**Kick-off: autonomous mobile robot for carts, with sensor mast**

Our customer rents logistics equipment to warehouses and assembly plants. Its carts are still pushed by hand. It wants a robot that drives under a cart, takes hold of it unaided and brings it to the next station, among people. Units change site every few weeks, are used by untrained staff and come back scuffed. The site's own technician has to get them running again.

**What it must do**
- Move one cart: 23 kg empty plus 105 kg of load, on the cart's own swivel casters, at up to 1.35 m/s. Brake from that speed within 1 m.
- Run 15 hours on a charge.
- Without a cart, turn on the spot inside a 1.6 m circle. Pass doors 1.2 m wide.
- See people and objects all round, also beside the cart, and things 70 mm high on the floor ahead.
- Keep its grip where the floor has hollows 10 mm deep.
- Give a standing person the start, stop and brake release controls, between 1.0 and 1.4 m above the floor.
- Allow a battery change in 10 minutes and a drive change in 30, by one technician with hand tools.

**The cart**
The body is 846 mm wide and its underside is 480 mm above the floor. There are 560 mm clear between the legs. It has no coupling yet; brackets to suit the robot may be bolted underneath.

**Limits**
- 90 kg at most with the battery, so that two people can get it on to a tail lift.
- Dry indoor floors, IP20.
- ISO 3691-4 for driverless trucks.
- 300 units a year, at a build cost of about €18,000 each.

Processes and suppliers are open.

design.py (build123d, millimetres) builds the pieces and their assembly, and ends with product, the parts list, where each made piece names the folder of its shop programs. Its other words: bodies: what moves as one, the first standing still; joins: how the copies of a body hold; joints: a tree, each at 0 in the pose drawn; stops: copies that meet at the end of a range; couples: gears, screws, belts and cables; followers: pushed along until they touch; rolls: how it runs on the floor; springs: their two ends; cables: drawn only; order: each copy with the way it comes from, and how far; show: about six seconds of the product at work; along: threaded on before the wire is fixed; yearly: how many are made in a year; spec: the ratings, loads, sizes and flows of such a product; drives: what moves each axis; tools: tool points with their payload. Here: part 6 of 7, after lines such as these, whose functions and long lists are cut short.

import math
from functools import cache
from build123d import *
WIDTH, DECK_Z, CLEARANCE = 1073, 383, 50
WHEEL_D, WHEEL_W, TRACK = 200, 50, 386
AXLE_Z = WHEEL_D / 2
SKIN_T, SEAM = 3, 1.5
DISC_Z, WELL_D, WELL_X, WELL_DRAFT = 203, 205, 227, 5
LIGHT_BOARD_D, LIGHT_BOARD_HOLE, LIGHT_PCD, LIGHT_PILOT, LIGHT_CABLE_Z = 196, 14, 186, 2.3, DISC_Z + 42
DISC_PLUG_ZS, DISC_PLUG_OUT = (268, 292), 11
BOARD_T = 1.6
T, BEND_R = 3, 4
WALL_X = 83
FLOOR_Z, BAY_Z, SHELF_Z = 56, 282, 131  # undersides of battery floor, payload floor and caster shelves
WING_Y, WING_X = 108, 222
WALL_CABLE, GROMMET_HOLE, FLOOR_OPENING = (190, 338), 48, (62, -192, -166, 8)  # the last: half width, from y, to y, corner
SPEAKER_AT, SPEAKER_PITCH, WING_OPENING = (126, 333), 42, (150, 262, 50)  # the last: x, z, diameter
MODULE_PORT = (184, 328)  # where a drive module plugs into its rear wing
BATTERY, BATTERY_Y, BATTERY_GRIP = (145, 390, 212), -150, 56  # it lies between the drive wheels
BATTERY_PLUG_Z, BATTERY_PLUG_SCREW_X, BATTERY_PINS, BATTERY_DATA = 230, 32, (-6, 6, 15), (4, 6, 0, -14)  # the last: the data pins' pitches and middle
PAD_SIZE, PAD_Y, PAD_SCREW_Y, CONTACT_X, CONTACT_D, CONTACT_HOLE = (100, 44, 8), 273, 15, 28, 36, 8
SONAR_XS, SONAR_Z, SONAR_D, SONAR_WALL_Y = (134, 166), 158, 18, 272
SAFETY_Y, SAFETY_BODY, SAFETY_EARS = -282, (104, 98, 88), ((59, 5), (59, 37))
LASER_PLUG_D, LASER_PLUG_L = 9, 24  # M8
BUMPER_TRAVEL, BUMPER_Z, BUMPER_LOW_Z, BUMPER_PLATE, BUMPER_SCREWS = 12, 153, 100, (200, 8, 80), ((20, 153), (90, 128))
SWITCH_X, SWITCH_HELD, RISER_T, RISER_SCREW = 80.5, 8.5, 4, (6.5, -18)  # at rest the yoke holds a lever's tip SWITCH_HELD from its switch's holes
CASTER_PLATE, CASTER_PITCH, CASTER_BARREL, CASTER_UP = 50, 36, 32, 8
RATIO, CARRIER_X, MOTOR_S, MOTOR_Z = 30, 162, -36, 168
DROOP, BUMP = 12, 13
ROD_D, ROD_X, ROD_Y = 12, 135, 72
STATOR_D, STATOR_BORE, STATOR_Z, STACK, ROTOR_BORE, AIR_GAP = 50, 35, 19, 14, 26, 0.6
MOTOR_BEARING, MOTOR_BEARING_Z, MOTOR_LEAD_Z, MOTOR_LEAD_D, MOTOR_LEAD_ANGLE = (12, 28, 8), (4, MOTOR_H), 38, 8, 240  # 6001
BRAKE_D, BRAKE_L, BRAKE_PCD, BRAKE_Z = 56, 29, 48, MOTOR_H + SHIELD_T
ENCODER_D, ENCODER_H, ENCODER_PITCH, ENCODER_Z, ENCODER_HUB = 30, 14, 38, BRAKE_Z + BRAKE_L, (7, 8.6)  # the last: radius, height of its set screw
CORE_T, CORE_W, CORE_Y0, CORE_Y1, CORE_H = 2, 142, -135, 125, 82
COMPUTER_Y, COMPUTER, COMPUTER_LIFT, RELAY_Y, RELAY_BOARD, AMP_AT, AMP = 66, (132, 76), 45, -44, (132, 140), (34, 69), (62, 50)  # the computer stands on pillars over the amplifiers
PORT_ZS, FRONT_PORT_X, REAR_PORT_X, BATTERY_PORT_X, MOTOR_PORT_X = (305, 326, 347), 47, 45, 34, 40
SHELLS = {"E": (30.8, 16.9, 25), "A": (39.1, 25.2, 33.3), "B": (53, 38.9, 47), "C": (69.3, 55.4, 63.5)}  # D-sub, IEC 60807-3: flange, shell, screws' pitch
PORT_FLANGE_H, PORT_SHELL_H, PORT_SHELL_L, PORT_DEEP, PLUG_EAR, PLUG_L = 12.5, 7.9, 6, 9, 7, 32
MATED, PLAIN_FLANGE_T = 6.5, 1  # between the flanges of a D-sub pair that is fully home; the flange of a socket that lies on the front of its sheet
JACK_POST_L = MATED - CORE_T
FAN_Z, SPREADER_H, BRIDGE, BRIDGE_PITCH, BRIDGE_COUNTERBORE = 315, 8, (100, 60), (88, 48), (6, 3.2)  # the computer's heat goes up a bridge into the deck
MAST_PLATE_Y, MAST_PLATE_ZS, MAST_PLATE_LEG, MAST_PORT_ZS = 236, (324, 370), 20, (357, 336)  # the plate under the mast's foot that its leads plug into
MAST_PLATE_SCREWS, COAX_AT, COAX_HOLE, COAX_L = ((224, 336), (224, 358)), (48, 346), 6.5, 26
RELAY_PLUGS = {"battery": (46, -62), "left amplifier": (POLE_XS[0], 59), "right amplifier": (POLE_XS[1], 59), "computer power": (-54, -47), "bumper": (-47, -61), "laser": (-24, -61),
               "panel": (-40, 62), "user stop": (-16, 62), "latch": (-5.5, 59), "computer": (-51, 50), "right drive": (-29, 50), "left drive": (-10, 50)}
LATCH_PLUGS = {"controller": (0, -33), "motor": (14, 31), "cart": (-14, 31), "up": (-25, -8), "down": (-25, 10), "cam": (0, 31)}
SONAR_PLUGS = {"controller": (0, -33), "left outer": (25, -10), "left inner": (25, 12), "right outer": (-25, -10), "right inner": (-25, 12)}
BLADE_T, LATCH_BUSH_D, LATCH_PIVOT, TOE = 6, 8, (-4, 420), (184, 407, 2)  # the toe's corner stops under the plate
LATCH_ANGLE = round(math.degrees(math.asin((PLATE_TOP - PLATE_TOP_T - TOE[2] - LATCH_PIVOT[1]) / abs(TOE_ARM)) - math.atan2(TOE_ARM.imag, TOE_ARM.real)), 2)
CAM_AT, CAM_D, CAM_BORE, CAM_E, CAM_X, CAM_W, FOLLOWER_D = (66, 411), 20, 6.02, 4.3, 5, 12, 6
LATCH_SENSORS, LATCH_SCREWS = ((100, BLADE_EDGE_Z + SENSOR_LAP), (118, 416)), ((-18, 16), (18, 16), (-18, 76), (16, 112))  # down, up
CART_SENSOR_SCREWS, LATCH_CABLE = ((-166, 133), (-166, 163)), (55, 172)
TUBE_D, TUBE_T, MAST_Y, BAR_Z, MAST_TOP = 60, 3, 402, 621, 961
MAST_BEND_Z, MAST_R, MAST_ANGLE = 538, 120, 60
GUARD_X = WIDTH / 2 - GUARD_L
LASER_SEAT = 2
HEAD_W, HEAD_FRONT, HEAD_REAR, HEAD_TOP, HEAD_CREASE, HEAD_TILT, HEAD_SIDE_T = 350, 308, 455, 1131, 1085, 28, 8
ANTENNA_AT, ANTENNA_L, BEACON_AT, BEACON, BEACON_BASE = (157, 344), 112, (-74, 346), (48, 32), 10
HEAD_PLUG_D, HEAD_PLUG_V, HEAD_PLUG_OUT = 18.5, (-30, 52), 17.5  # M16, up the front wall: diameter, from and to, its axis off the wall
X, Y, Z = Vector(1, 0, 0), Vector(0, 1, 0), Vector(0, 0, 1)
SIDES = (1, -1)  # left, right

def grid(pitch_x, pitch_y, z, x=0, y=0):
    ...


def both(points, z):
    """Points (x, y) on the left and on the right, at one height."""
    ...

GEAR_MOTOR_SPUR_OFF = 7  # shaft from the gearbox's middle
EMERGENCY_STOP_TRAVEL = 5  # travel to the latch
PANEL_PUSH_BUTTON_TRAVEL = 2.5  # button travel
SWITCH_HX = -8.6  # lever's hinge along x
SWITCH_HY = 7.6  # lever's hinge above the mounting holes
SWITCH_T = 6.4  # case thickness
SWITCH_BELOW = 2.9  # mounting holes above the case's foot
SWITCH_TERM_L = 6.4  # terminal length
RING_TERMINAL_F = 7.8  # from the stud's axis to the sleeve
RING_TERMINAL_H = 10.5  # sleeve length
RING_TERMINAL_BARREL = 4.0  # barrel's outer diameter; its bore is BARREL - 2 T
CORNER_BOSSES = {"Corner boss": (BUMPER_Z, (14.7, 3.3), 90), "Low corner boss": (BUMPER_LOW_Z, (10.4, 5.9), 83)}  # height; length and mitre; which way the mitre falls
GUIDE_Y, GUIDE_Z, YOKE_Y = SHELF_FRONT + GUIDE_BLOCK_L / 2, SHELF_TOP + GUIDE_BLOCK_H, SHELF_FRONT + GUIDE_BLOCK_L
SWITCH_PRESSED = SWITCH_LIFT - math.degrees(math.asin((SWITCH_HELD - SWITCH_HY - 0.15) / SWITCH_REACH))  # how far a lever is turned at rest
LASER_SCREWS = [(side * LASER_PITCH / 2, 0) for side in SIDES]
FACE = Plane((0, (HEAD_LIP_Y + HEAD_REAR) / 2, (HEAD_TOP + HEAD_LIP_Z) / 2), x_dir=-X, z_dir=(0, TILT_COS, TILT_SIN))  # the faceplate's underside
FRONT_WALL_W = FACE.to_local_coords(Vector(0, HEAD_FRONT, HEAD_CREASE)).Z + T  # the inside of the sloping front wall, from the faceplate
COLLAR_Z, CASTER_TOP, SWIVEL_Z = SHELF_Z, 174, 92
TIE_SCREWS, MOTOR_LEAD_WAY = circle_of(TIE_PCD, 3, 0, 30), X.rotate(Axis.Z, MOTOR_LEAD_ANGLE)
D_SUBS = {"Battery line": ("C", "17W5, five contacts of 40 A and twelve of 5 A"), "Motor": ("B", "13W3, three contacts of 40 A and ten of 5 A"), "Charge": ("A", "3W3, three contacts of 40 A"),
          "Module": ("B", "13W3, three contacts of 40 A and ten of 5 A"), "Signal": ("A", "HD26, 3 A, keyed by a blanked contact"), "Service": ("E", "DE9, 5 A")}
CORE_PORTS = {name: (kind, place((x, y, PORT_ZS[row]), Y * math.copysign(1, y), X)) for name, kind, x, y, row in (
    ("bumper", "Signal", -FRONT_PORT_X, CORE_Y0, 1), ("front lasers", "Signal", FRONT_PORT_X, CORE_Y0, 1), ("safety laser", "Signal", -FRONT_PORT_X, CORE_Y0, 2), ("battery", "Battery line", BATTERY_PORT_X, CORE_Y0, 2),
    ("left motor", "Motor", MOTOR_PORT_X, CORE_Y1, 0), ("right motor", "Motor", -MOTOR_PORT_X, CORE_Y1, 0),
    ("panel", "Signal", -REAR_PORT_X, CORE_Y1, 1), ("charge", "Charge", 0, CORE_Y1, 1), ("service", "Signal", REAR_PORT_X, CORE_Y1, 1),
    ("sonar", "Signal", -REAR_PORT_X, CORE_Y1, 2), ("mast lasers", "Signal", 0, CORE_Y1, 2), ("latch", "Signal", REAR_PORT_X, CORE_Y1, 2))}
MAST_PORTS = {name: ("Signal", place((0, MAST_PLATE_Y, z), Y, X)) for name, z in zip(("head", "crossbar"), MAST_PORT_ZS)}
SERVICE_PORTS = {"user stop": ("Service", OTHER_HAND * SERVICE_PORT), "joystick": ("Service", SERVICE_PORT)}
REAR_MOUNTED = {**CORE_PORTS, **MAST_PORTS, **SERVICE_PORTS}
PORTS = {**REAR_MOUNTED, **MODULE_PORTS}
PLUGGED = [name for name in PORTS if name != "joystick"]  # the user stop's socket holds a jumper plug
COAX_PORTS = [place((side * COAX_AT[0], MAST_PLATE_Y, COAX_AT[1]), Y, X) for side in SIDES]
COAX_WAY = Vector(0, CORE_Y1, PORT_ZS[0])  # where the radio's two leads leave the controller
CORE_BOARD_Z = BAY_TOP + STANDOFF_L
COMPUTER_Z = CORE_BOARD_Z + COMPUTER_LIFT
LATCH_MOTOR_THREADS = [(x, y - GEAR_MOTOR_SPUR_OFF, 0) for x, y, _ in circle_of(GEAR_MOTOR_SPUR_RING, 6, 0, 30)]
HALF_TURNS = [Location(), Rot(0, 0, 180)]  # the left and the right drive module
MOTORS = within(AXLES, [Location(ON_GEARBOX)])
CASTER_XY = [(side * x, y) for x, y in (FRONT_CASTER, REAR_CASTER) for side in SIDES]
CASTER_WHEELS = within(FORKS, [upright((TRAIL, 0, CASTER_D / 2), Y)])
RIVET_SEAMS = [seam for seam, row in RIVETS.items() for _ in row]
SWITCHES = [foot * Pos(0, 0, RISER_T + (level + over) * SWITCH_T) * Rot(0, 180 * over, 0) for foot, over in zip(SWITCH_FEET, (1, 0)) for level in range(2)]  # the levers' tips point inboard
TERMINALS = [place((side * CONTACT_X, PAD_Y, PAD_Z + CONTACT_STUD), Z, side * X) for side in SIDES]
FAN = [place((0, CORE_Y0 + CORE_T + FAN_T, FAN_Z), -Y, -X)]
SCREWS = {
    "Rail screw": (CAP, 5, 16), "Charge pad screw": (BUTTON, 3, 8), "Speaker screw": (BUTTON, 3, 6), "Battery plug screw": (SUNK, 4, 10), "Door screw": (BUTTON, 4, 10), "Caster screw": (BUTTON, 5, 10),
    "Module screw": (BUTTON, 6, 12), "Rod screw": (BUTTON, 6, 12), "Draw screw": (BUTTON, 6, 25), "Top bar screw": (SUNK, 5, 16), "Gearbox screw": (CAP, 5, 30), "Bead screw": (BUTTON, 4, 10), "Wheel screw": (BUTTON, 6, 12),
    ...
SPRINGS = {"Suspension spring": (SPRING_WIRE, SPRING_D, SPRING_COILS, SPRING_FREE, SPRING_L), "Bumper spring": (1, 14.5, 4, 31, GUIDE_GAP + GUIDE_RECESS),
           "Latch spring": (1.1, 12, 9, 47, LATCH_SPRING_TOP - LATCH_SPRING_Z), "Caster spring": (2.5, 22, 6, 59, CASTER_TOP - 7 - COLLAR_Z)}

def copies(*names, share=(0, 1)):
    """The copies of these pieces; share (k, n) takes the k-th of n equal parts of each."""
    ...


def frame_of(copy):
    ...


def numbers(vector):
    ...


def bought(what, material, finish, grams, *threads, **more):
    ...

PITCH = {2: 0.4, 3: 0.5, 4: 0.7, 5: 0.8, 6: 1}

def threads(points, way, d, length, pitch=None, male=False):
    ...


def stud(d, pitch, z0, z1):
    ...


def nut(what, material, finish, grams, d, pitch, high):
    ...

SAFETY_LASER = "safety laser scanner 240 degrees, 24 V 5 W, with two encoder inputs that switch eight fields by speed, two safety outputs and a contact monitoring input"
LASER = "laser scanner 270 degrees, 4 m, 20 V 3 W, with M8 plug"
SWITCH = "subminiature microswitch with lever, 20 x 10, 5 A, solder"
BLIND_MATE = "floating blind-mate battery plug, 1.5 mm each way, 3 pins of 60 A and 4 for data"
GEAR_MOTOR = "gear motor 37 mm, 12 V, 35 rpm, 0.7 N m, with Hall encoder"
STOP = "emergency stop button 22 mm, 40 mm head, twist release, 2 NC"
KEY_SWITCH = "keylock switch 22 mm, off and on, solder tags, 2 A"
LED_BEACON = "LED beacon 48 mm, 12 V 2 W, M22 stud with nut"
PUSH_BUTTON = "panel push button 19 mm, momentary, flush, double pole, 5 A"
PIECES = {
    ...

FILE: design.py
    "Battery plug": bought(BLIND_MATE, "PA6-GF30 V0", "black plastic", 24), "Battery pin": bought(BLIND_MATE, "brass", "gold", 4), "Battery data pin": bought(BLIND_MATE, "brass", "gold", 0.5),
    "Computer": bought("embedded computer with gyroscope, microcontroller, radio, CAN, Ethernet, watchdog and hold contacts, and 5, 12 and 20 V converters, 24 V 35 W, with flat heat spreader", "FR4 and aluminium", "black anodised aluminium", 330,
                       threads(grid(*BRIDGE_PITCH, SPREADER_H), -Z, 3, 6)),
    "Motor amplifier": bought("brushless servo amplifier 24 V, 10 A, 25 A peak, with torque limit, two inputs for a monitored safe stop and a safe torque-off input", "FR4 and aluminium", "blue anodised aluminium", 95),
    **{f"{kind} socket": bought(f"D-sub panel socket with tapped flange, {pins}", "zinc steel and PBT", "nickel", round(0.3 * SHELLS[shell][0]), threads(both([(SHELLS[shell][2] / 2, 0)], 0), -Z, 3, 4))
       for kind, (shell, pins) in D_SUBS.items() if kind != "Module"},
    "Module socket": bought(f"D-sub panel socket with plain flange, {D_SUBS['Module'][1]}", "zinc steel and PBT", "nickel", 14),
    **{f"{kind} plug": bought(f"D-sub cable plug with hood and cable clamp, {pins}", "PBT", "grey plastic", round(0.56 * SHELLS[shell][0])) for kind, (shell, pins) in D_SUBS.items()},
    **{name: bought(f"D-sub jack post M3, hexagon 5 x {long:g}, stud 6, with thread lock", "nickel brass", "nickel", 1, stud(3, PITCH[3], -6, 0), threads([(0, 0, long)], -Z, 3, 3.5))
       for name, long in (("Jack post", JACK_POST_L), ("Module post", MATED))},
    "Computer pillar": bought("hexagon spacer M3 x 45, male and female", "nickel brass", "nickel", 10, stud(3, PITCH[3], -6, 0), threads([(0, 0, COMPUTER_LIFT)], -Z, 3, 8)),
    "Network socket": bought("shielded RJ45 keystone jack", "PC and tinned brass", "nickel", 14),
    "Coax plug": bought("coax cable plug 50 ohm, crimp, with coupling nut", "nickel brass", "gold", 3, threads([(0, 0, 5)], Z, 6, 5, 0.75)),
    "Coax socket": bought("coax bulkhead socket 50 ohm, crimp", "nickel brass", "gold", 4, stud(6, 0.75, 0, 10)), "Coax nut": nut("panel nut M6 x 0.75", "nickel brass", "nickel", 1, 6, 0.75, 3),
    "Safety laser scanner": bought(SAFETY_LASER, "aluminium die casting", "black paint", 1100, threads(both(SAFETY_EARS, 0), Z, 4, 6)), "Safety laser window": bought(SAFETY_LASER, "PC", "#0c0c10 plastic", 100),
    "Laser scanner": bought(LASER, "zinc die casting", "#1c2030 paint", 220, threads([(x, y, 0) for x, y in LASER_SCREWS], Z, 3, 8)), "Laser window": bought(LASER, "PC", "#0c0c10 plastic", 30),
    "Sonar": bought("ultrasonic sensor M18, 40 kHz, 5 m, 12 V, trigger and echo lines", "PBT", "black plastic", 20, stud(SONAR_D, 1, -26, 0)), "Sonar nut": nut("panel nut M18 x 1", "PA6", "black plastic", 2, SONAR_D, 1, 4),
    "Speaker": bought("full-range loudspeaker 52 x 52, 8 ohm, 5 W", "zinc steel and ferrite", "black", 110),
    "Bumper switch": bought(SWITCH, "pbt", "black plastic", 1.3), "Bumper switch lever": bought(SWITCH, "stainless steel 301", "stainless steel", 0.15),
    "Bumper switch terminals": bought(SWITCH, "brass", "silver-plated", 0.28),
    "Latch motor": bought(GEAR_MOTOR, "steel", "zinc steel", 173, threads(LATCH_MOTOR_THREADS, -Z, 3, 3)), "Latch motor shaft": bought(GEAR_MOTOR, "steel", "steel", 7),
    "Latch sensor": bought("inductive position sensor M8, 12 V", "nickel brass", "nickel", 9, stud(8, 1, -26, 0)),
    "Latch sensor nut": nut("lock nut M8 x 1", "nickel brass", "nickel", 3, 8, 1, 4),
    "Cart sensor": bought("diffuse light sensor 12 V, 100 mm", "PBT", "black plastic", 15),
    "Touchscreen": bought("touchscreen 7 inch, 12 V 5 W", "glass and ABS", "black plastic", 480),
    "Emergency stop body": bought(STOP, "PA6", "black plastic", 14, stud(22, 1.5, -13, -0.5)), "Emergency stop button": bought(STOP, "PA6", "red plastic", 14),
    "Emergency stop nut": bought(STOP, "PA6", "grey plastic", 4, threads([(0, 0, -2)], -Z, 22, 6, 1.5)), "Emergency stop contacts": bought(STOP, "PA6", "grey plastic", 28),
    "Key switch body": bought(KEY_SWITCH, "zinc alloy", "chrome", 36, stud(22, 1.5, -16, -2)), "Key switch lock": bought(KEY_SWITCH, "brass", "chrome", 20),
    "Push button body": bought(PUSH_BUTTON, "stainless steel 304", "stainless steel", 21.6, stud(19, 1, -16, 0)), "Push button cap": bought(PUSH_BUTTON, "stainless steel 304", "stainless steel", 3.6),
    "Push button nut": bought(PUSH_BUTTON, "nickel brass", "nickel", 4.2, threads([(0, 0, -2)], -Z, 19, 3, 1)),
    "Antenna": bought("dual-band whip antenna with bulkhead socket", "TPE", "black plastic", 22, stud(6, 0.75, -12, 0)), "Antenna nut": nut("panel nut M6 x 0.75", "nickel brass", "nickel", 1, 6, 0.75, 3),
    "Beacon": bought(LED_BEACON, "PC", "#1a1a1e plastic", 35, stud(22, 1.5, -14, -2)), "Beacon lens": bought(LED_BEACON, "PC", "smoked clear", 10),
    **{name: nut(unit, "PA6", "grey plastic", 3, 22, 1.5, 5) for name, unit in (("Beacon nut", LED_BEACON), ("Key switch nut", KEY_SWITCH))},
}
for name, piece in PIECES.items():
    if "folder" in piece:
        piece["folder"] = piece["folder"] or name.lower().replace(" ", "_")

DRIVES, CORNERS = ("left", "right"), ("front left", "front right", "rear left", "rear right")
BODIES = {"frame": [], "fan": copies("Fan rotor"),
          "bumper": copies("Bumper frame", "Bumper plate", "Bumper frame screw", "Bumper buffer", "Bumper rod", "Bumper rod screw", "Bumper yoke", "Bumper cover", "Low boss", "Low magnet", *CORNER_BOSSES, "Corner magnet")
          + copies("Front boss", "Front magnet", share=(1, 2)),
          "latch": copies("Latch blade", "Latch bush", "Follower pin"), "latch cam": copies("Latch cam", "Cam set screw", "Latch motor shaft")}
JOINTS = [{"name": "bumper", "type": "slide", "on": "frame", "moves": "bumper", "at": [0, GUIDE_Y, GUIDE_Z], "axis": [0, 1, 0], "range": [0, BUMPER_TRAVEL]},
          {"name": "fan", "type": "hinge", "on": "frame", "moves": "fan", "at": numbers(FAN[0].position), "axis": [0, 1, 0]},
          {"name": "latch cam", "type": "hinge", "on": "frame", "moves": "latch cam", "at": [CAM_X, *CAM_AT], "axis": [1, 0, 0], "range": [0, 180]},
          {"name": "latch", "type": "hinge", "on": "frame", "moves": "latch", "at": [0, *LATCH_PIVOT], "axis": [1, 0, 0], "range": [0, LATCH_ANGLE]}]
STOPS = [{"joint": "bumper", "at": 0, "between": ["Bumper yoke-1", "Guide block-1"]}, {"joint": "bumper", "at": BUMPER_TRAVEL, "between": ["Bumper buffer-1", "Guide block-1"]},
         {"joint": "latch", "at": LATCH_ANGLE, "between": ["Latch blade-1", "Coupling plate-1"]}]
FOLLOWERS = [{"joint": "latch", "between": ["Follower pin-1", "Latch cam-1"], "toward": 1}]
COUPLES, SPRING_ENDS = [], []


def spring_ends(copy, start, end):
    frame = frame_of(copy)
    SPRING_ENDS.append({"copy": copy, "from": [start, numbers(frame.origin)], "to": [end, numbers(frame.origin + frame.z_dir * SPRINGS[copy.rpartition("-")[0]][4])]})


spring_ends("Latch spring-1", "frame", "latch")
for copy in copies("Bumper spring"):
    spring_ends(copy, "bumper", "frame")
for k, lever in enumerate(copies("Bumper switch lever")):
    name = f"bumper switch {k + 1}"
    BODIES[name] = [lever]
    JOINTS.append({"name": name, "type": "hinge", "on": "frame", "moves": name, "at": numbers(frame_of(lever).from_local_coords((SWITCH_HX, SWITCH_HY, SWITCH_T / 2))), "axis": numbers(frame_of(lever).z_dir),
                   "range": [0, round(SWITCH_PRESSED, 1)]})
    FOLLOWERS.append({"joint": name, "between": [lever, "Bumper yoke-1"], "toward": 1})
for k, side in enumerate(DRIVES):
    own, n = dict(share=(k, 2)), k + 1
    BODIES[f"{side} carrier"] = copies("Carrier", "Lower ball bush", "Upper ball bush", "Bump pad", "Bearing housing", "Wheel bearing outer ring", "Shaft seal", "Gearbox case", "Gearbox screw", "Motor housing", "Motor stator",
                                       "Motor winding", "End shield", "Motor bearing outer ring", "Wave washer", "Tie screw", "Brake body", "Brake screw", "Encoder case", "Encoder screw", **own)
    BODIES[f"{side} wheel"] = copies("Axle", "Wheel bearing inner ring", "Bearing spacer", "Axle key", "Axle circlip", "Gearbox ring gear", "Rim", "Tyre", "Bead ring", "Bead screw", "Wheel screw", **own)
    BODIES[f"{side} rotor"] = copies("Rotor shaft", "Motor rotor", "Motor bearing inner ring", "Input key", "Brake key", "Gearbox pinion", "Brake disc", "Encoder disc", "Encoder set screw", **own)
    JOINTS += [{"name": f"{side} suspension", "type": "slide", "on": "frame", "moves": f"{side} carrier", "at": [SIDES[k] * ROD_X, 0, AXLE_Z], "axis": [0, 0, 1], "range": [-DROOP, BUMP]},
               {"name": f"{side} wheel", "type": "hinge", "on": f"{side} carrier", "moves": f"{side} wheel", "at": [SIDES[k] * TRACK / 2, 0, AXLE_Z], "axis": [1, 0, 0]},
               {"name": f"{side} rotor", "type": "hinge", "on": f"{side} carrier", "moves": f"{side} rotor", "at": numbers(MOTORS[k].position), "axis": [0, 0, 1]}]
    STOPS += [{"joint": f"{side} suspension", "at": -DROOP, "between": [f"Carrier-{n}", f"Droop pad-{2 * n}"]}, {"joint": f"{side} suspension", "at": BUMP, "between": [f"Bump pad-{2 * n}", f"Spring guide-{2 * n}"]}]
    COUPLES.append({"follows": f"{side} rotor", "drive": f"{side} wheel", "ratio": SIDES[k] * RATIO, "between": [f"Gearbox pinion-{n}", f"Gearbox ring gear-{n}"], "unit": True})
    for copy in copies("Suspension spring", **own):
        spring_ends(copy, f"{side} carrier", "frame")
for k, corner in enumerate(CORNERS):
    n, axle = k + 1, Plane(CASTER_WHEELS[k])
    BODIES.update({f"{corner} plunger": [f"Caster plunger-{n}"], f"{corner} fork": [f"Caster fork-{n}"], f"{corner} caster": [f"Caster hub-{n}", f"Caster tread-{n}"]})
    JOINTS += [{"name": f"{corner} spring", "type": "slide", "on": "frame", "moves": f"{corner} plunger", "at": [*CASTER_XY[k], COLLAR_Z], "axis": [0, 0, 1], "range": [0, CASTER_UP]},
               {"name": f"{corner} swivel", "type": "hinge", "on": f"{corner} plunger", "moves": f"{corner} fork", "at": [*CASTER_XY[k], SWIVEL_Z], "axis": [0, 0, 1]},
               {"name": f"{corner} caster", "type": "hinge", "on": f"{corner} fork", "moves": f"{corner} caster", "at": numbers(axle.origin), "axis": numbers(axle.z_dir)}]
    STOPS += [{"joint": f"{corner} spring", "at": end, "between": [f"Caster plunger-{n}", f"Caster housing-{n}"]} for end in (0, CASTER_UP)]
    spring_ends(f"Caster spring-{n}", f"{corner} plunger", "frame")
for name, copy, travel in (("emergency stop", "Emergency stop button-1", EMERGENCY_STOP_TRAVEL),
                           *((name, f"Push button cap-{k + 1}", PANEL_PUSH_BUTTON_TRAVEL) for k, name in enumerate(("on button", "off button", "brake release")))):
    BODIES[name] = [copy]
    JOINTS.append({"name": name, "type": "slide", "on": "frame", "moves": name, "at": numbers(frame_of(copy).origin), "axis": numbers(-FACE.z_dir), "range": [0, travel]})
BODIES["key"] = ["Key switch lock-1"]
JOINTS.append({"name": "key", "type": "hinge", "on": "frame", "moves": "key", "at": numbers(frame_of("Key switch lock-1").origin), "axis": numbers(FACE.z_dir), "range": [-90, 0]})


def joined(name, hosts, how):
    """Joins the copies of a piece to their hosts, which share them out in turn."""
    hosts = copies(hosts) if isinstance(hosts, str) else hosts
    return [[copy, host, how] for k, host in enumerate(hosts) for copy in copies(name, share=(k, len(hosts)))]


WALLS, SIDE_COVERS = copies("Left wall", "Right wall"), copies("Left cover", "Right cover")
JOINS = [
    *joined("Module nut", WALLS, "press"), *joined("Wall nut", WALLS, "press"), *joined("Wing nut insert", ["Counter wing-2", "Wing-2"], "press"), *joined("Shelf nut", "Front shelf", "press"),
    *joined("Mast nut", "Deck", "press"), *joined("Tray standoff", "Controller tray", "press"), *joined("Bay standoff", "Payload floor", "press"), *joined("Charge contact", "Charge pad", "press"),
    *joined("Door nut", copies("Striker")[4:], "press"), *joined("Bay nut", "Payload floor", "press"), *joined("Lid nut", "Controller tray", "press"),
    *joined("Slot wall nut", "Slot roof", "press"), *joined("Connector plate nut", "Mast connector plate", "press"), *joined("Tray grommet", "Controller tray", "snap"),
    *joined("Contact circlip", "Charge contact", "snap"), *joined("Bumper buffer", "Bumper plate", "glue"), *joined("Gap pad", "Heat bridge", "glue"),
    *joined("Cable grommet", ["Left wall-1", "Wing-1", "Right wall-1", "Counter wing-1"], "snap"), *joined("Floor edging", "Payload floor", "snap"), *joined("Axle circlip", "Axle", "snap"),
    *joined("Lower ball bush", "Carrier", "glue"), *joined("Upper ball bush", "Carrier", "glue"), *joined("Bump pad", "Upper ball bush", "glue"), *joined("Droop pad", "Module plate", "glue"),
    *joined("Wheel bearing outer ring", "Bearing housing", "press"), *joined("Wheel bearing inner ring", "Axle", "press"), *joined("Shaft seal", "Bearing housing", "press"), *joined("Axle key", "Axle", "press"),
    *([ring, housing, "press"] for ring, housing in zip(copies("Motor bearing outer ring")[::2], copies("Motor housing"))), *joined("Motor bearing inner ring", "Rotor shaft", "press"),
    *joined("Motor stator", "Motor housing", "glue"), *joined("Motor rotor", "Rotor shaft", "glue"), *joined("Input key", "Rotor shaft", "press"), *joined("Brake key", "Rotor shaft", "press"),
    *joined("Light disc plug", SIDE_COVERS, "glue"), *joined("Head plug", "Head shell", "glue"), *joined("Network socket", ["Service bracket-1"], "snap"), *joined("Door pad", "Battery door", "glue"), *joined("Laser bezel", "Deck", "glue"),
    *joined("Cable bush", ["Deck-1", "Head doubler-1"], "press"), *joined("Bracket grommet", "Rear laser bracket", "snap"), *joined("Mast grommet", "Mast tube", "snap"),
    *joined("Latch bush", "Latch blade", "press"), *joined("Follower pin", "Latch blade", "press"), *joined("Latch pivot", "Latch frame", "press"),
    # TIG welds, dressed before the powder coat
    *(join for name in ("Mast foot", "Mast plug", "Crossbar arm", "Mast lug") for join in joined(name, "Mast tube", "weld")),
    *joined("Strut saddle", "Crossbar arm", "weld"), *joined("Strut pad", "Strut", "weld"), *joined("Strut foot", "Strut", "weld"), *joined("Head side", "Head shell", "weld"),
    *joined("Side boss", SIDE_COVERS, "glue"), *joined("Front boss", ["Nose cover-1", "Bumper cover-1"], "glue"), *joined("Rear boss", ["Door cover-1", "Door cover-1", "Rear band-1"], "glue"),
    *joined("Side magnet", "Side boss", "glue"), *joined("Front magnet", "Front boss", "glue"), *joined("Rear magnet", "Rear boss", "glue"), *joined("Hatch magnet", copies("Left hatch", "Right hatch"), "glue"),
    *joined("Side magnet", copies("Striker")[:4], "magnet"), *joined("Front magnet", ["Nose post-1", "Nose post-2", "Bumper plate-1", "Bumper plate-1"], "magnet"),
    *joined("Low boss", "Bumper cover", "glue"), *joined("Low magnet", "Low boss", "glue"), *joined("Low magnet", "Bumper plate", "magnet"),
    *(join for name in CORNER_BOSSES for join in joined(name, "Bumper cover", "glue")), *joined("Corner magnet", copies(*CORNER_BOSSES), "glue"), *joined("Corner magnet", "Bumper frame", "magnet"),
    *joined("Rear magnet", 3 * ["Striker-5", "Striker-6"], "magnet"), *joined("Hatch magnet", ["Striker-1", "Striker-3"], "magnet"), *joined("Light disc cap", "Light diffuser", "glue"),
]


def put(what, way, travel):
    """One step: copies, or a group by its @name, that come from way."""
    return [{"put": [what] if isinstance(what, str) else what, "from": numbers(way), "travel": travel}]


def moved(what, *path):
    """One step whose way in has corners; path runs from its place outward."""
    return [{"put": [what] if isinstance(what, str) else what, "path": [numbers(leg) for leg in path]}]


def first(copy):
    return [{"put": [copy]}]


def along(what, travel, share=(0, 1)):
    """Steps for copies that come along their own z (against it, if travel is negative): screws, rivets, nuts, rings."""
    ways = {}
    for copy in copies(what, share=share) if isinstance(what, str) else what:
        ways.setdefault(tuple(numbers(frame_of(copy).z_dir * math.copysign(1, travel))), []).append(copy)
    return [step for way, some in ways.items() for step in put(some, way, abs(travel))]


def screwed(*names, share=(0, 1)):
    return [step for name in names for step in along(name, SCREWS[name][2] + 2, share)]


def group(name, *steps):
    return [{"group": name, "steps": [step for some in steps for step in some]}]


def drive_module(k):
    own, n, out, side = (k, 2), k + 1, SIDES[k] * X, DRIVES[k]
    ours = lambda *names: copies(*names, share=own)
    bearing = lambda kind, i: [f"{kind} bearing outer ring-{2 * k + i}", f"{kind} bearing inner ring-{2 * k + i}"]
    across = SIDES[k] * Y
    return [
        *group(f"{side} hub", first(f"Bearing housing-{n}"), put(bearing("Wheel", 2), out, 25), put(ours("Bearing spacer"), -out, 32), put(bearing("Wheel", 1), -out, 18), put(ours("Shaft seal"), out, 10),
               put(ours("Axle"), out, 110), put(ours("Axle circlip"), -out, 60), put(ours("Axle key"), across, 10)),
        *group(f"{side} rotor", first(f"Rotor shaft-{n}"), put(ours("Motor rotor"), Z, 90), put(bearing("Motor", 2), Z, 55)),
        *group(f"{side} motor", first(f"Motor housing-{n}"), put(bearing("Motor", 1), Z, 45), put(ours("Motor stator", "Motor winding"), Z, 35), put(f"@{side} rotor", Z, 70), put(ours("Wave washer"), Z, 50),
               put(ours("End shield"), Z, 60), put(ours("Input key", "Brake key"), across, 8)),
        *group(f"{side} wheel", first(f"Rim-{n}"), put(ours("Tyre"), out, 50), put(ours("Bead ring"), out, 10), screwed("Bead screw", share=own)),
        *group(f"{side} drive", first(f"Carrier-{n}"), put(ours("Lower ball bush"), -Z, 32), put(ours("Upper ball bush"), Z, 32), put(ours("Bump pad"), Z, 5), put(f"@{side} hub", out, 70),
               put(ours("Gearbox case", "Gearbox ring gear", "Gearbox pinion"), -out, 62), screwed("Gearbox screw", share=own),
               put(f"@{side} motor", Z, 25), screwed("Tie screw", share=own), put(ours("Brake body", "Brake disc"), Z, 45), screwed("Brake screw", share=own),
               put(ours("Encoder case", "Encoder disc"), Z, 15), screwed("Encoder screw", share=own), along("Encoder set screw", 14, own)),
        # On the free springs the top bar stands 7 high, and the draw screws already grip by 10; the springs are shown at their fitted length throughout
        # The rods' lower screws are tightened last, with the carrier on the droop pads, so that the bushes set the rods parallel.
        *group(f"{side} module", first(f"Module plate-{n}"), put(ours("Droop pad"), Z, 6), put(f"@{side} drive", out, 70), put(ours("Guide rod"), Z, 260), screwed("Rod screw", share=own),
               put(ours("Suspension spring"), Z, 170), put(ours("Spring guide"), Z, 150), put(ours("Top bar"), Z, 15), screwed("Draw screw", "Top bar screw", share=own),
               put(f"@{side} wheel", out, 50), screwed("Wheel screw", share=own)),
    ]


def with_striker(name, sheet, k, *more):
    """A sheet with its striker riveted on, as a group."""
    return group(name, first(sheet), *more, along([f"Striker-{k + 1}"], 5), along("Striker rivet", 14, (k, 6)), along("Door nut", 5, (k - 4, 2)) if k >= 4 else [])


def riveted(hand, *sheets):
    """Sets the rivets of these seams."""
    return along([copy for copy, seam in zip(copies("Chassis rivet"), RIVET_SEAMS) if seam[0] == hand and seam[1] in sheets], 14)


def chassis_side(k):
    """A side wall with its wings, rear shelf and battery guide, riveted on the bench."""
    own, side, out = (k, 2), DRIVES[k], SIDES[k] * X
    return [*with_striker(f"rear {side} wing", ("Wing-1", "Counter wing-1")[k], 2 * k),
            *with_striker(f"front {side} wing", ("Counter wing-2", "Wing-2")[k], 2 * k + 1, along("Wing nut insert", 5, own)),
            *group(f"rear {side} corner", first(f"{side.title()} rear shelf-1"), put(f"@rear {side} wing", -Y, 60), riveted(side, "shelf to wing")),
            *with_striker(f"{side} wall", WALLS[k], 4 + k, along("Module nut", 5, own), along("Wall nut", 5, own), put(f"Battery guide-{k + 1}", -out, 12), screwed("Battery guide screw", share=own)),
            *group(f"{side} side", first(f"@{side} wall"), put([f"@rear {side} corner", f"@front {side} wing"], out, 40), riveted(side, "wings", "rear shelf"))]


def bosses(kind):
    """Magnets go into their seats on the chassis, and their bosses are glued onto them there."""
    return [*along(f"{kind} magnet", 8), *along(f"{kind} boss", 8)]


def port_copies(part, names, among):
    """The sockets or plugs of these ports."""
    return [f"{PORTS[name][0]} {part}-{[other for other in among if PORTS[other][0] == PORTS[name][0]].index(name) + 1}" for name in names]


def jacks(what, names, among):
    return [f"{what}-{2 * list(among).index(name) + k}" for name in names for k in (1, 2)]


def plugged(*names):
    """Each plug with its two screws, the lowest first."""
    steps = []
    for name in sorted(names, key=lambda name: PORTS[name][1].position.Z):
        port = Plane(PORTS[name][1])
        way_in = 100 * Z if name in CORE_PORTS else 200 * Y if name in MAST_PORTS else math.copysign(100, port.origin.X) * X
        steps += [*moved(port_copies("plug", [name], PLUGGED), 8 * port.z_dir, way_in), *moved(jacks("Jack screw", [name], PLUGGED), (24 if name in CORE_PORTS else PLUG_L + 2) * port.z_dir, way_in)]
    return steps


def laser(k):
    return [f"Laser scanner-{k + 1}", f"Laser window-{k + 1}"]


def guarded_laser(name, base, guard, k):
    way = frame_of(guard).z_dir
    return group(name, first(base), put(laser(2 + k), way, 40), screwed("Mast laser screw", share=(k, 3)), put(guard, way, 100), screwed("Guard screw", share=(k, 3)))


ORDER = [
    *chassis_side(0), *chassis_side(1),
    *group("front shelf", first("Front shelf-1"), along("Shelf nut", 5)), *group("payload floor", first("Payload floor-1"), along("Bay standoff", -10), along("Bay nut", 5), along("Floor edging", 8)),
    *group("charge pad", first("Charge pad-1"), along("Charge contact", -10), along("Contact circlip", 10), along(copies("Ring terminal", "Ring terminal sleeve"), 10), screwed("Terminal screw")),
    # chassis: each sheet is riveted before the next comes, from outside
    *first("Battery floor-1"), *put("@left side", X, 30), *riveted("left", "floor"), *put("Cross wall-1", -X, 30), *riveted("left", "cross wall"), *put("@payload floor", -X, 30), *riveted("left", "payload floor"),
    *put("@right side", -X, 30), *riveted("right", "floor", "cross wall", "payload floor"), *moved("@front shelf", -40 * Y, -120 * Z), *riveted("front", "shelf"), *along("Cable grommet", 8),
    *(step for k in range(4) for step in put(copies("Caster housing", "Caster plunger", "Caster spring", "Caster fork", "Caster hub", "Caster tread", share=(k, 4)), -Z, 130)), *screwed("Caster screw"),
    *put(copies("Service bracket"), Y, 30), *screwed("Service screw"), *along("Service socket", -10), *along(jacks("Jack post", SERVICE_PORTS, REAR_MOUNTED), 8), *along("Network socket", -10),
    *along("Module socket", 12), *along("Module post", 8),
    *put("Side rail-1", X, 40), *put("Side rail-2", -X, 40), *screwed("Rail screw"), *put("@charge pad", -Z, 12), *screwed("Charge pad screw"),
    *along("Speaker", 32), *screwed("Speaker screw"), *along("Sonar", 30), *along("Sonar nut", 26), *put(copies("Battery plug frame", "Battery plug", "Battery pin", "Battery data pin"), -Y, 28), *screwed("Battery plug screw"),
    # drives
    *(step for k, side in enumerate(DRIVES) for step in (*drive_module(k), *put(f"@{side} module", SIDES[k] * X, 160))), *screwed("Module screw"),
    # low laser, bumper and scan slot
    # The guide blocks come on their rods, so that the rods set them; their screws are tightened last.
    *group("bumper", first("Bumper plate-1"), put("Bumper frame-1", -Y, 10), screwed("Bumper frame screw"), along("Bumper buffer", 5), along("Bumper rod", 12), screwed("Bumper rod screw", share=(0, 2)),
           along("Bumper spring", 80), put(copies("Guide block"), Y, 65), along("Bumper yoke", 5), screwed("Bumper rod screw", share=(1, 2))),
    *put("@bumper", Z, 90), *screwed("Guide block screw"),
    *put(laser(0), -Z, 40), *screwed("Base laser screw", share=(0, 2)), *put("Low laser guard-1", -Z, 40), *moved(copies("Low guard screw"), 50 * Z, -150 * Y), *along("Low guard nut", 10),
    # Each riser is slid back until both its switches click, and 0.6 further.
    *put(copies("Switch riser"), Z, 15), *screwed("Riser screw"),
    *(step for k in (0, 2, 1, 3) for step in moved(copies("Bumper switch", "Bumper switch lever", "Bumper switch terminals", share=(k, 4)), -4 * Y, 20 * Z)), *screwed("Switch screw"),
    *put(copies("Lower spacer"), Z, 10), *put("Slot floor-1", -Y, 200), *screwed("Liner screw"), *put(copies("Upper spacer"), Z, 10),
    *group("slot roof", first("Slot roof-1"), along("Slot wall nut", 5), put("Slot wall-1", -Z, 20), screwed("Slot wall screw"), put(copies("Nose post"), Z, 10), screwed("Post screw"),
           put(copies("Safety laser scanner", "Safety laser window"), Z, 160), screwed("Safety laser screw")),
    *moved("@slot roof", 4 * Z, -200 * Y), *screwed("Liner bolt"),
    # electronics
    *group("tray", first("Controller tray-1"), along("Tray standoff", -10), along("Lid nut", 5), along("Tray grommet", 8),
           *(moved(copy, -30 * frame_of(copy).z_dir, 70 * Z) for copy in port_copies("socket", CORE_PORTS, PORTS)), along(jacks("Jack post", CORE_PORTS, REAR_MOUNTED), 8),
           put(copies("Fan frame", "Fan rotor", "Fan leads"), Y, 20), screwed("Fan screw"), along("Fan nut", 10)),
    *put("@tray", Z, 100), *screwed("Tray screw"), *put(copies("Lead stay"), Z, 60), *screwed("Stay screw"),
    *put(copies("Stop relay board", "Motor amplifier", "Latch board", "Sonar board"), Z, 20), *screwed("Board screw"), *along("Computer pillar", 8), *put("Computer-1", Z, 40), *screwed("Computer screw"),
    *along("Heat bridge", 30), *screwed("Bridge screw"), *put("Controller lid-1", Z, 70), *screwed("Lid screw"), *plugged(*(name for name in PLUGGED if name not in MAST_PORTS)),
    *group("connector plate", first("Mast connector plate-1"), along("Connector plate nut", 5), along(port_copies("socket", MAST_PORTS, PORTS), -10), along(jacks("Jack post", MAST_PORTS, REAR_MOUNTED), 8)),
    *put("@connector plate", Z, 60), *screwed("Connector plate screw"), *along("Coax socket", -14), *along("Coax nut", 12), *along("Gap pad", 5),
    *group("coupling laser", first("Laser stand-1"), put(laser(1), Z, 30), screwed("Base laser screw", share=(1, 2))), *put("@coupling laser", Z, 100), *screwed("Stand screw"),
    # deck with latch and coupling
    # Bush and follower pin are pressed into the blade on the bench, and the bush's bore is sized last: burnished to 6.04, so that it runs free on the m6 pin.
    # The blade is held down while the cam is laid on the pin and the motor's shaft goes through it.
    *group("cam", first("Latch cam-1"), along("Cam set screw", 14)), *group("blade", first("Latch blade-1"), along("Latch bush", 10), along("Follower pin", 20)),
    *group("latch", first("Latch frame-1"), along("Latch sensor", -18), along("Latch sensor nut", 8, (0, 2)), along("Latch sensor nut", 24, (1, 2)), put("Latch spring-1", Z, 10),
           put("@blade", Z, 50), put(copies("Latch shim"), Z, 20), along("Latch pivot", -25), along("Gib screw", 18),
           put("@cam", Z, 40), put(copies("Latch motor", "Latch motor shaft"), X, 25), screwed("Latch motor screw")),
    *group("deck", first("Deck-1"), along("Mast nut", 5), put("Laser bezel-1", Z, 10), along(["Cable bush-1"], 15), put("@latch", Z, 10), screwed("Latch frame screw"), put("Cart sensor-1", Z, 10), screwed("Cart sensor screw"),
           put("Coupling plate-1", Z, 55), screwed("Coupling screw"), put("Coupling nose-1", Z, 55), along("Nose sleeve", 52), along("Nose washer", 10), screwed("Nose screw")),
    *put("@deck", Z, 50), *screwed("Deck screw"),
    # mast
    *group("mast", first("Mast tube-1"), put("Mast foot-1", -Z, 10), put("Mast plug-1", Z, 20), put("Crossbar arm-1", X, 30), put("Crossbar arm-2", -X, 30), along("Mast lug", 10), put(copies("Strut saddle"), -Z, 10)),
    # The mast comes with its leads drawn in; their upper plugs pass every hole on the way, and the lower ones go into the connector plate, 35 inside the rear opening.
    *put("@mast", Z, 60), *screwed("Mast screw"), *along("Mast grommet", 8), *plugged(*MAST_PORTS), *moved(copies("Coax plug"), 100 * Y),
    *(step for k, side in enumerate(DRIVES) for step in (*group(f"{side} strut", first(f"Strut-{k + 1}"), put(f"Strut foot-{k + 1}", -Z, 10), put(f"Strut pad-{k + 1}", Z, 10)), *put(f"@{side} strut", Y, 60))),
    *screwed("Strut foot screw", "Strut head screw"),
    *(step for k, side in enumerate(DRIVES) for step in (*guarded_laser(f"{side} laser", f"Side laser base-{k + 1}", f"Side laser guard-{k + 1}", k), *put(f"@{side} laser", SIDES[k] * X, 25))), *screwed("Spigot screw"),
    *guarded_laser("rear laser", "Rear laser base-1", "Rear laser guard-1", 2),
    *group("rear laser on bracket", first("Rear laser bracket-1"), along("Bracket grommet", 8), put("@rear laser", Y, 10), screwed("Bracket screw")), *put("@rear laser on bracket", Y, 60), *screwed("Lug screw"),
    # operator head
    *group("head", first("Head shell-1"), put("Head side-1", X, 12), put("Head side-2", -X, 12), along("Handle", 10),
           *(moved(copy, 20 * frame_of(copy).z_dir, -FACE.to_local_coords(frame_of(copy).origin).Y * FACE.y_dir, 120 * FACE.z_dir) for copy in copies("Handle screw")),
           along("Antenna", 15), along("Antenna nut", 12), along(copies("Beacon", "Beacon lens"), 16), along("Beacon nut", 14)),
    *put("@head", Z, 20), *moved("Head doubler-1", 90 * Z, 100 * Y), *screwed("Head screw"), *along(["Cable bush-2"], 15), *along("Head plug", 100),
    *group("panel", first("Faceplate-1"), along(copies("Touchscreen", "Emergency stop body", "Emergency stop button", "Key switch body", "Key switch lock", "Push button body", "Push button cap"), 50),
           screwed("Screen screw"), along(copies("Emergency stop nut", "Push button nut"), -40), along("Key switch nut", 40), along("Emergency stop contacts", -10)),
    *put("@panel", FACE.z_dir, 50), *screwed("Faceplate screw"),
    # battery and covers
    *put("Battery-1", Y, 470), *group("battery door", first("Battery door-1"), along("Door pad", 5)), *put("@battery door", Y, 100), *screwed("Door screw"),
    # The chassis is the bonding jig: each cover is offered up on seam shims, and gap-filling methacrylate on the bosses takes up the formed wall's thinning.
    *bosses("Front"), *bosses("Low"), *bosses("Corner"), *along("Low corner boss", 8), *bosses("Rear"), *bosses("Side"),
    *put("Nose cover-1", -Y, 170), *put("Bumper cover-1", -Y, 170), *put("Door cover-1", Y, 150), *put("Rear band-1", Y, 160),
    *(step for k, side in enumerate(DRIVES) for step in (
        *group(f"{side} cover", first(SIDE_COVERS[k]), along("Light disc board", 25, (k, 2)), along("Light diffuser", 25, (k, 2)), along("Light disc screw", 15, (k, 2)), along("Light disc cap", 5, (k, 2)),
               along("Light disc plug", 5, (k, 2))),
        *put(f"@{side} cover", SIDES[k] * X, 40),
        *group(f"{side} hatch", first(f"{side.title()} hatch-1"), along("Hatch magnet", -8, (k, 2))), *put(f"@{side} hatch", SIDES[k] * X, 30))),
]


def run(body, d, *corners):
    """Points along a lead that is tied down through these corners, each rounded to four diameters or as far as its legs allow."""
    corners = [Vector(c) for c in corners]
    legs = [b - a for a, b in zip(corners, corners[1:])]
    ways = [leg.normalized() for leg in legs]
    needs = [0, *(4 * d * math.tan(math.radians(a.get_angle(b)) / 2) for a, b in zip(ways, ways[1:])), 0]
    points = [(corners[0], ways[0])]
    for k in range(1, len(legs)):
        back = needs[k] * min(1, *(legs[i].length / (needs[i] + needs[i + 1]) for i in (k - 1, k)))
        points += [(corners[k] - ways[k - 1] * back, ways[k - 1]), (corners[k] + ways[k] * back, ways[k])]
    points.append((corners[-1], ways[-1]))
    return [[body, numbers(p), numbers(way)] for k, (p, way) in enumerate(points) if k == 0 or (p - points[k - 1][0]).length > 0.5]


def lead(d, *corners, finish="black rubber", before=()):
    return {"d": d, "finish": finish, "through": [*before, *run("frame", d, *corners)]}


def into_plug(name, dx=0, dz=0, out=20):
    """The last two corners of a lead that ends in this port's plug."""
    port = Plane(PORTS[name][1])
    return [port.origin + X * dx + Z * dz + port.z_dir * (PLUG_L + away) for away in (out, 0)]


def from_socket(name, out, dx=0):
    """The first two corners of a lead that leaves the back of this port's socket."""
    return [Plane(PORTS[name][1]).from_local_coords((0, 0, -CORE_T - PORT_DEEP - away)) + X * dx for away in (0, out)]


def into_board(at, plug, z, dx=0, dy=0):
    """The last two corners of a lead that comes down from z into a board's plug."""
    x, y = at.X + plug[0] + dx, at.Y + plug[1] + dy
    return [(x, y, z), (x, y, at.Z + BOARD_T + 6)]


def into_relays(plug, z, dx=0, dy=0):
    return into_board(RELAYS_AT, RELAY_PLUGS[plug], z, dx, dy)


def into_computer(x, way):
    """The last two corners of a lead that ends in the computer's front (way -1) or rear row of plugs."""
    return [(x, COMPUTER_Y + way * y, COMPUTER_Z + 5) for y in (38, 30)]


def under_computer(x, y, z):
    return [(x, y, z), (x, y, COMPUTER_Z)]


PLUS, MINUS, GREY_LEAD, POWER_PINS = "red plastic", "black plastic", "grey plastic", 3.6  # the last: half the pitch of the relay board's power plugs

RELAYS_AT, LATCH_BOARD_AT, SONAR_BOARD_AT = (frame_of(f"{name} board-1").origin for name in ("Stop relay", "Latch", "Sonar"))
MOTOR_X, UNDER_BLADE, AMP_TOP, UNDER_PLATE = CARRIER_X + MOTOR_S, DECK_Z + 8, CORE_BOARD_Z + 14, MAST_PLATE_ZS[0] - 5


def under_plate(board_at, plug, drop, dx=0):
    """The last corners of a lead that passes under the connector plate to a plug on the latch or sonar board."""
    corners = into_board(board_at, plug, UNDER_PLATE - drop, dx)
    return [(corners[0][0], MAST_PLATE_Y - MAST_PLATE_LEG, UNDER_PLATE - drop), *corners]


def through_wall(side, dy, dz, port, dx=0, dz_plug=0, outside=104):
    """Through a side wall's grommet, this far off its middle, to a plug at the controller's rear."""
    y, z = WALL_CABLE[0] + dy, WALL_CABLE[1] + dz
    return [(side * outside, y, z), (side * (WALL_X - 6), y, z), *into_plug(port, dx, dz_plug, y - CORE_Y1 - PLUG_L)]


def mast_run(dx, dn, top, plug, y=292):
    """From a plug on the connector plate, up through the deck at y, and up the mast to top; dx and dn are the lead's place in the tube."""
    half = math.radians(MAST_ANGLE) / 2
    knee = Vector(dx, MAST_Y + dn, MAST_BEND_Z - (MAST_R + dn) * math.tan(half))
    leg = Vector(0, math.sin(2 * half), math.cos(2 * half))
    bend = [knee + way * (MAST_R + dn) * (math.tan(half) - math.tan(half / 2)) for way in (-leg, Z)]
    aside = [plug + Y * 8] if dx != plug.X else []
    return [plug, *aside, (dx, y, plug.Z), knee - leg * (knee.Y - y) / leg.Y, *bend, (dx, MAST_Y + dn, top)]


def head_plug(v, u=0):
    """A point beside the axis of the head's plug."""
    return FACE.from_local_coords((u, v, FRONT_WALL_W + HEAD_PLUG_OUT))


def from_head_plug(u, toward):
    """The first corners of a lead of the panel's harness, which turns left or right at the plug's end."""
    return [head_plug(HEAD_PLUG_V[1], u), head_plug(HEAD_PLUG_V[1] + 16, u), head_plug(HEAD_PLUG_V[1] + 16, math.copysign(45, toward))]


def behind_panel(at, depth):
    """The last corners of a lead that ends behind a control on the faceplate."""
    return [FACE.from_local_coords((*at, w)) for w in (-68, T - depth)]


MOTOR_LOOP_R = 76  # the phases' loop stands this far off the motor's axis, with slack for the whole droop
CABLES = []
for k, side in enumerate(SIDES):
    hand, aux_port = DRIVES[k], ("latch", "sonar")[k]
    turn, motor = Plane(HALF_TURNS[k]), Plane(MOTORS[k])
    phases = [motor.from_local_coords(MOTOR_LEAD_WAY * r + Z * z) for r, z in ((STATOR_D / 2 - 1, MOTOR_LEAD_Z), (MOTOR_LOOP_R, MOTOR_LEAD_Z), (MOTOR_LOOP_R, MOTOR_LEAD_Z + 40))]
    brake_z, encoder_z = MOTOR_Z + BRAKE_Z + 18, MOTOR_Z + ENCODER_Z + 5
    brake = [turn.from_local_coords(p) for p in ((MOTOR_X, BRAKE_D / 2, brake_z), (MOTOR_X, 44, brake_z), (164, 44, brake_z), (164, 44, brake_z + 20))]
    encoder = [turn.from_local_coords(p) for p in ((MOTOR_X + ENCODER_D / 2 + 5, 0, encoder_z), (166, 0, encoder_z), (166, 0, encoder_z + 16))]
    for d, riser, dx, dz in ((7, phases, 2.5, 0), (3, brake, -4, -2), (3, encoder, -4, 2)):
        CABLES.append(lead(d, *into_plug(f"{hand} module", side * dx, dz, 8), before=run(f"{hand} carrier", d, *riser)))
    speaker_x, speaker_z = SPEAKER_AT
    plug_x, barrel = side * (WELL_X - SKIN_T - DISC_PLUG_OUT), Plane(TERMINALS[k]).from_local_coords((RING_TERMINAL_F + RING_TERMINAL_H, 0, RING_TERMINAL_BARREL / 2))
    CABLES += [
        lead(9, from_socket(f"{hand} module", 0)[0], (side * MODULE_PORT[0], WALL_CABLE[0] + 2, MODULE_PORT[1]), (side * WALL_X, WALL_CABLE[0] + 2, MODULE_PORT[1]), *into_plug(f"{hand} motor", out=35)),
        lead(3, (side * speaker_x, 28 - WING_Y - T, speaker_z), (side * speaker_x, -60, speaker_z), (side * (speaker_x - 4), 60, 344), *through_wall(side, -12, 6, aux_port, side * 3.5, 1, speaker_x - 4)),
        lead(3, (side * (WELL_X + 4.5), 0, LIGHT_CABLE_Z - LIGHT_BOARD_HOLE - 1), (side * (WELL_X + 4.5), 0, LIGHT_CABLE_Z), (plug_x, 0, LIGHT_CABLE_Z), (plug_x, 0, DISC_PLUG_ZS[0])),
        lead(3, (plug_x, 0, DISC_PLUG_ZS[1]), (plug_x, 0, DISC_PLUG_ZS[1] + 14), (side * 190, 6, 336), (side * (speaker_x + 4), 40, 348), *through_wall(side, -8, 10, aux_port, -side * 3.5, 4, speaker_x + 4)),
        lead(3.5, barrel, barrel + side * X * 8, (side * 64, PAD_Y, FLOOR_Z - 2.3), (side * 102, PAD_Y, FLOOR_Z - 2.3), (side * 102, PAD_Y, 335), *through_wall(side, -14, -3, "charge", side * 2, 0, 102), finish=(PLUS, MINUS)[k]),
        lead(5, (BATTERY_PINS[1 - k], BATTERY_Y - T - 16, BATTERY_PLUG_Z), (BATTERY_PINS[1 - k], -186, BATTERY_PLUG_Z), (BATTERY_PORT_X + side * 2.6, -183, 270), *into_plug("battery", side * 2.6, 2, 16), finish=(PLUS, MINUS)[k]),
        lead(4, *mast_run(side * 15, 0, BAR_Z, into_plug("crossbar", side * 4.2)[1]), (side * (GUARD_X + LASER_SEAT - LASER_PLUG_L), MAST_Y, BAR_Z)),
        lead(3, *mast_run(side * 8, 0, MAST_TOP + 25, COAX_PORTS[k].position + Y * COAX_L, 298), (side * ANTENNA_AT[0], ANTENNA_AT[1], HEAD_TOP - 36), (side * ANTENNA_AT[0], ANTENNA_AT[1], HEAD_TOP - 12)),
    ]
    for level in range(2):
        tag = Plane(SWITCHES[2 * k + level]).from_local_coords((0, -SWITCH_BELOW - SWITCH_TERM_L, SWITCH_T / 2))  # a pair of cores to the common and the normally open tag
        plug = into_plug("bumper", side * 3.2, 3.2 * level - 1.6, 12 + 3.2 * level)
        x, y, z = side * (SWITCH_X - 5 + 5 * level), tag.Y - 16 + 4 * level, 163 + 3.5 * level
        CABLES.append(lead(3, tag, (tag.X, y, tag.Z), (x, y, z), (x - side * 6, -220, z), (plug[0].X, plug[0].Y, z), *plug))
    for level, (x, which) in enumerate(zip(SONAR_XS, ("inner", "outer"))):
        z, y = 350 - 3.2 * level, WALL_CABLE[0] + 8
        CABLES.append(lead(3, (side * x, SONAR_WALL_Y - 26, SONAR_Z), (side * x, SONAR_WALL_Y - 40, SONAR_Z), (side * x, SONAR_WALL_Y - 40, z), (side * 106, y, z), (side * 70, y, z),
                           *under_plate(SONAR_BOARD_AT, SONAR_PLUGS[f"{hand} {which}"], 3.2 * (1 - level))))
    CABLES.append(lead(4, *from_socket(("joystick", "user stop")[k], 22), *through_wall(side, 9, 0, "service", side * 3, -3, 118)))
    terminal = frame_of("Latch motor-1").from_local_coords((side * 11, -GEAR_MOTOR_SPUR_OFF, -63))
    hole = (LATCH_CABLE[0] + 6, LATCH_CABLE[1] + side * 2)
    CABLES.append(lead(2, terminal, terminal + X * (12 + side * 2), (terminal.X + 12 + side * 2, 150, terminal.Z), (*hole, terminal.Z), (*hole, 358),
                       *under_plate(LATCH_BOARD_AT, LATCH_PLUGS["motor"], 0, side * 1.25), finish=(PLUS, MINUS)[k]))
    (y, z), hole = LATCH_SENSORS[k], (LATCH_CABLE[0] - 2, LATCH_CABLE[1] - 6 + 4 * k)
    CABLES.append(lead(3, (-36, y, z), (-54 + 4 * k, y, z), (-54 + 4 * k, hole[1], UNDER_BLADE), (*hole, UNDER_BLADE), (*hole, 356 + 4 * k),
                       *under_plate(LATCH_BOARD_AT, LATCH_PLUGS[("down", "up")[k]], 7 + 3.2 * k)))
    # inside the controller: phases, supply, stop lines, brake and commands of this side's drive, its encoder's branch to the safety laser, and a lead of the radio
    x, y, socket = side * AMP_AT[0], AMP_AT[1], from_socket(f"{hand} motor", 0)[0]
    CABLES += [
        lead(7, socket, (socket.X, y + 18, socket.Z - 2)),
        *(lead(4, (x + shift, y - 8, AMP_TOP), (x + shift, y - 8, 330), *into_relays(f"{hand} amplifier", 330, dy=shift), finish=colour) for shift, colour in ((-POWER_PINS, PLUS), (POWER_PINS, MINUS))),
        lead(3, (x - side * 14, y - 14, AMP_TOP), (x - side * 14, y - 14, 320), *into_relays(f"{hand} drive", 320, -2.5), finish=GREY_LEAD),
        lead(3, *from_socket(f"{hand} motor", 8, side * 16), (socket.X + side * 16, y + 20, 316), (socket.X + side * 16, y - 30, 316), *into_relays(f"{hand} drive", 316, 2.5)),
        lead(3, (x - side * 14, y + 8, AMP_TOP), (x - side * 14, y + 8, COMPUTER_Z), finish=GREY_LEAD),
        lead(3, *from_socket(f"{hand} motor", 10, side * 12), (side * 58, y + 16, 334), (side * 58, CORE_Y0 + 45, 334), *from_socket("safety laser", 14, side * 2)[::-1], finish=GREY_LEAD),
        lead(2, *(COAX_PORTS[k].position - Y * (CORE_T + back) for back in (7, 20)), COAX_WAY + (side * 2, 50, 0), *under_computer(side * 2, y + 20, COAX_WAY.Z)),
    ]
encoder, hole = frame_of("Latch motor-1").from_local_coords((0, -GEAR_MOTOR_SPUR_OFF - 11, -66.8)), (LATCH_CABLE[0] + 2, LATCH_CABLE[1] + 7)
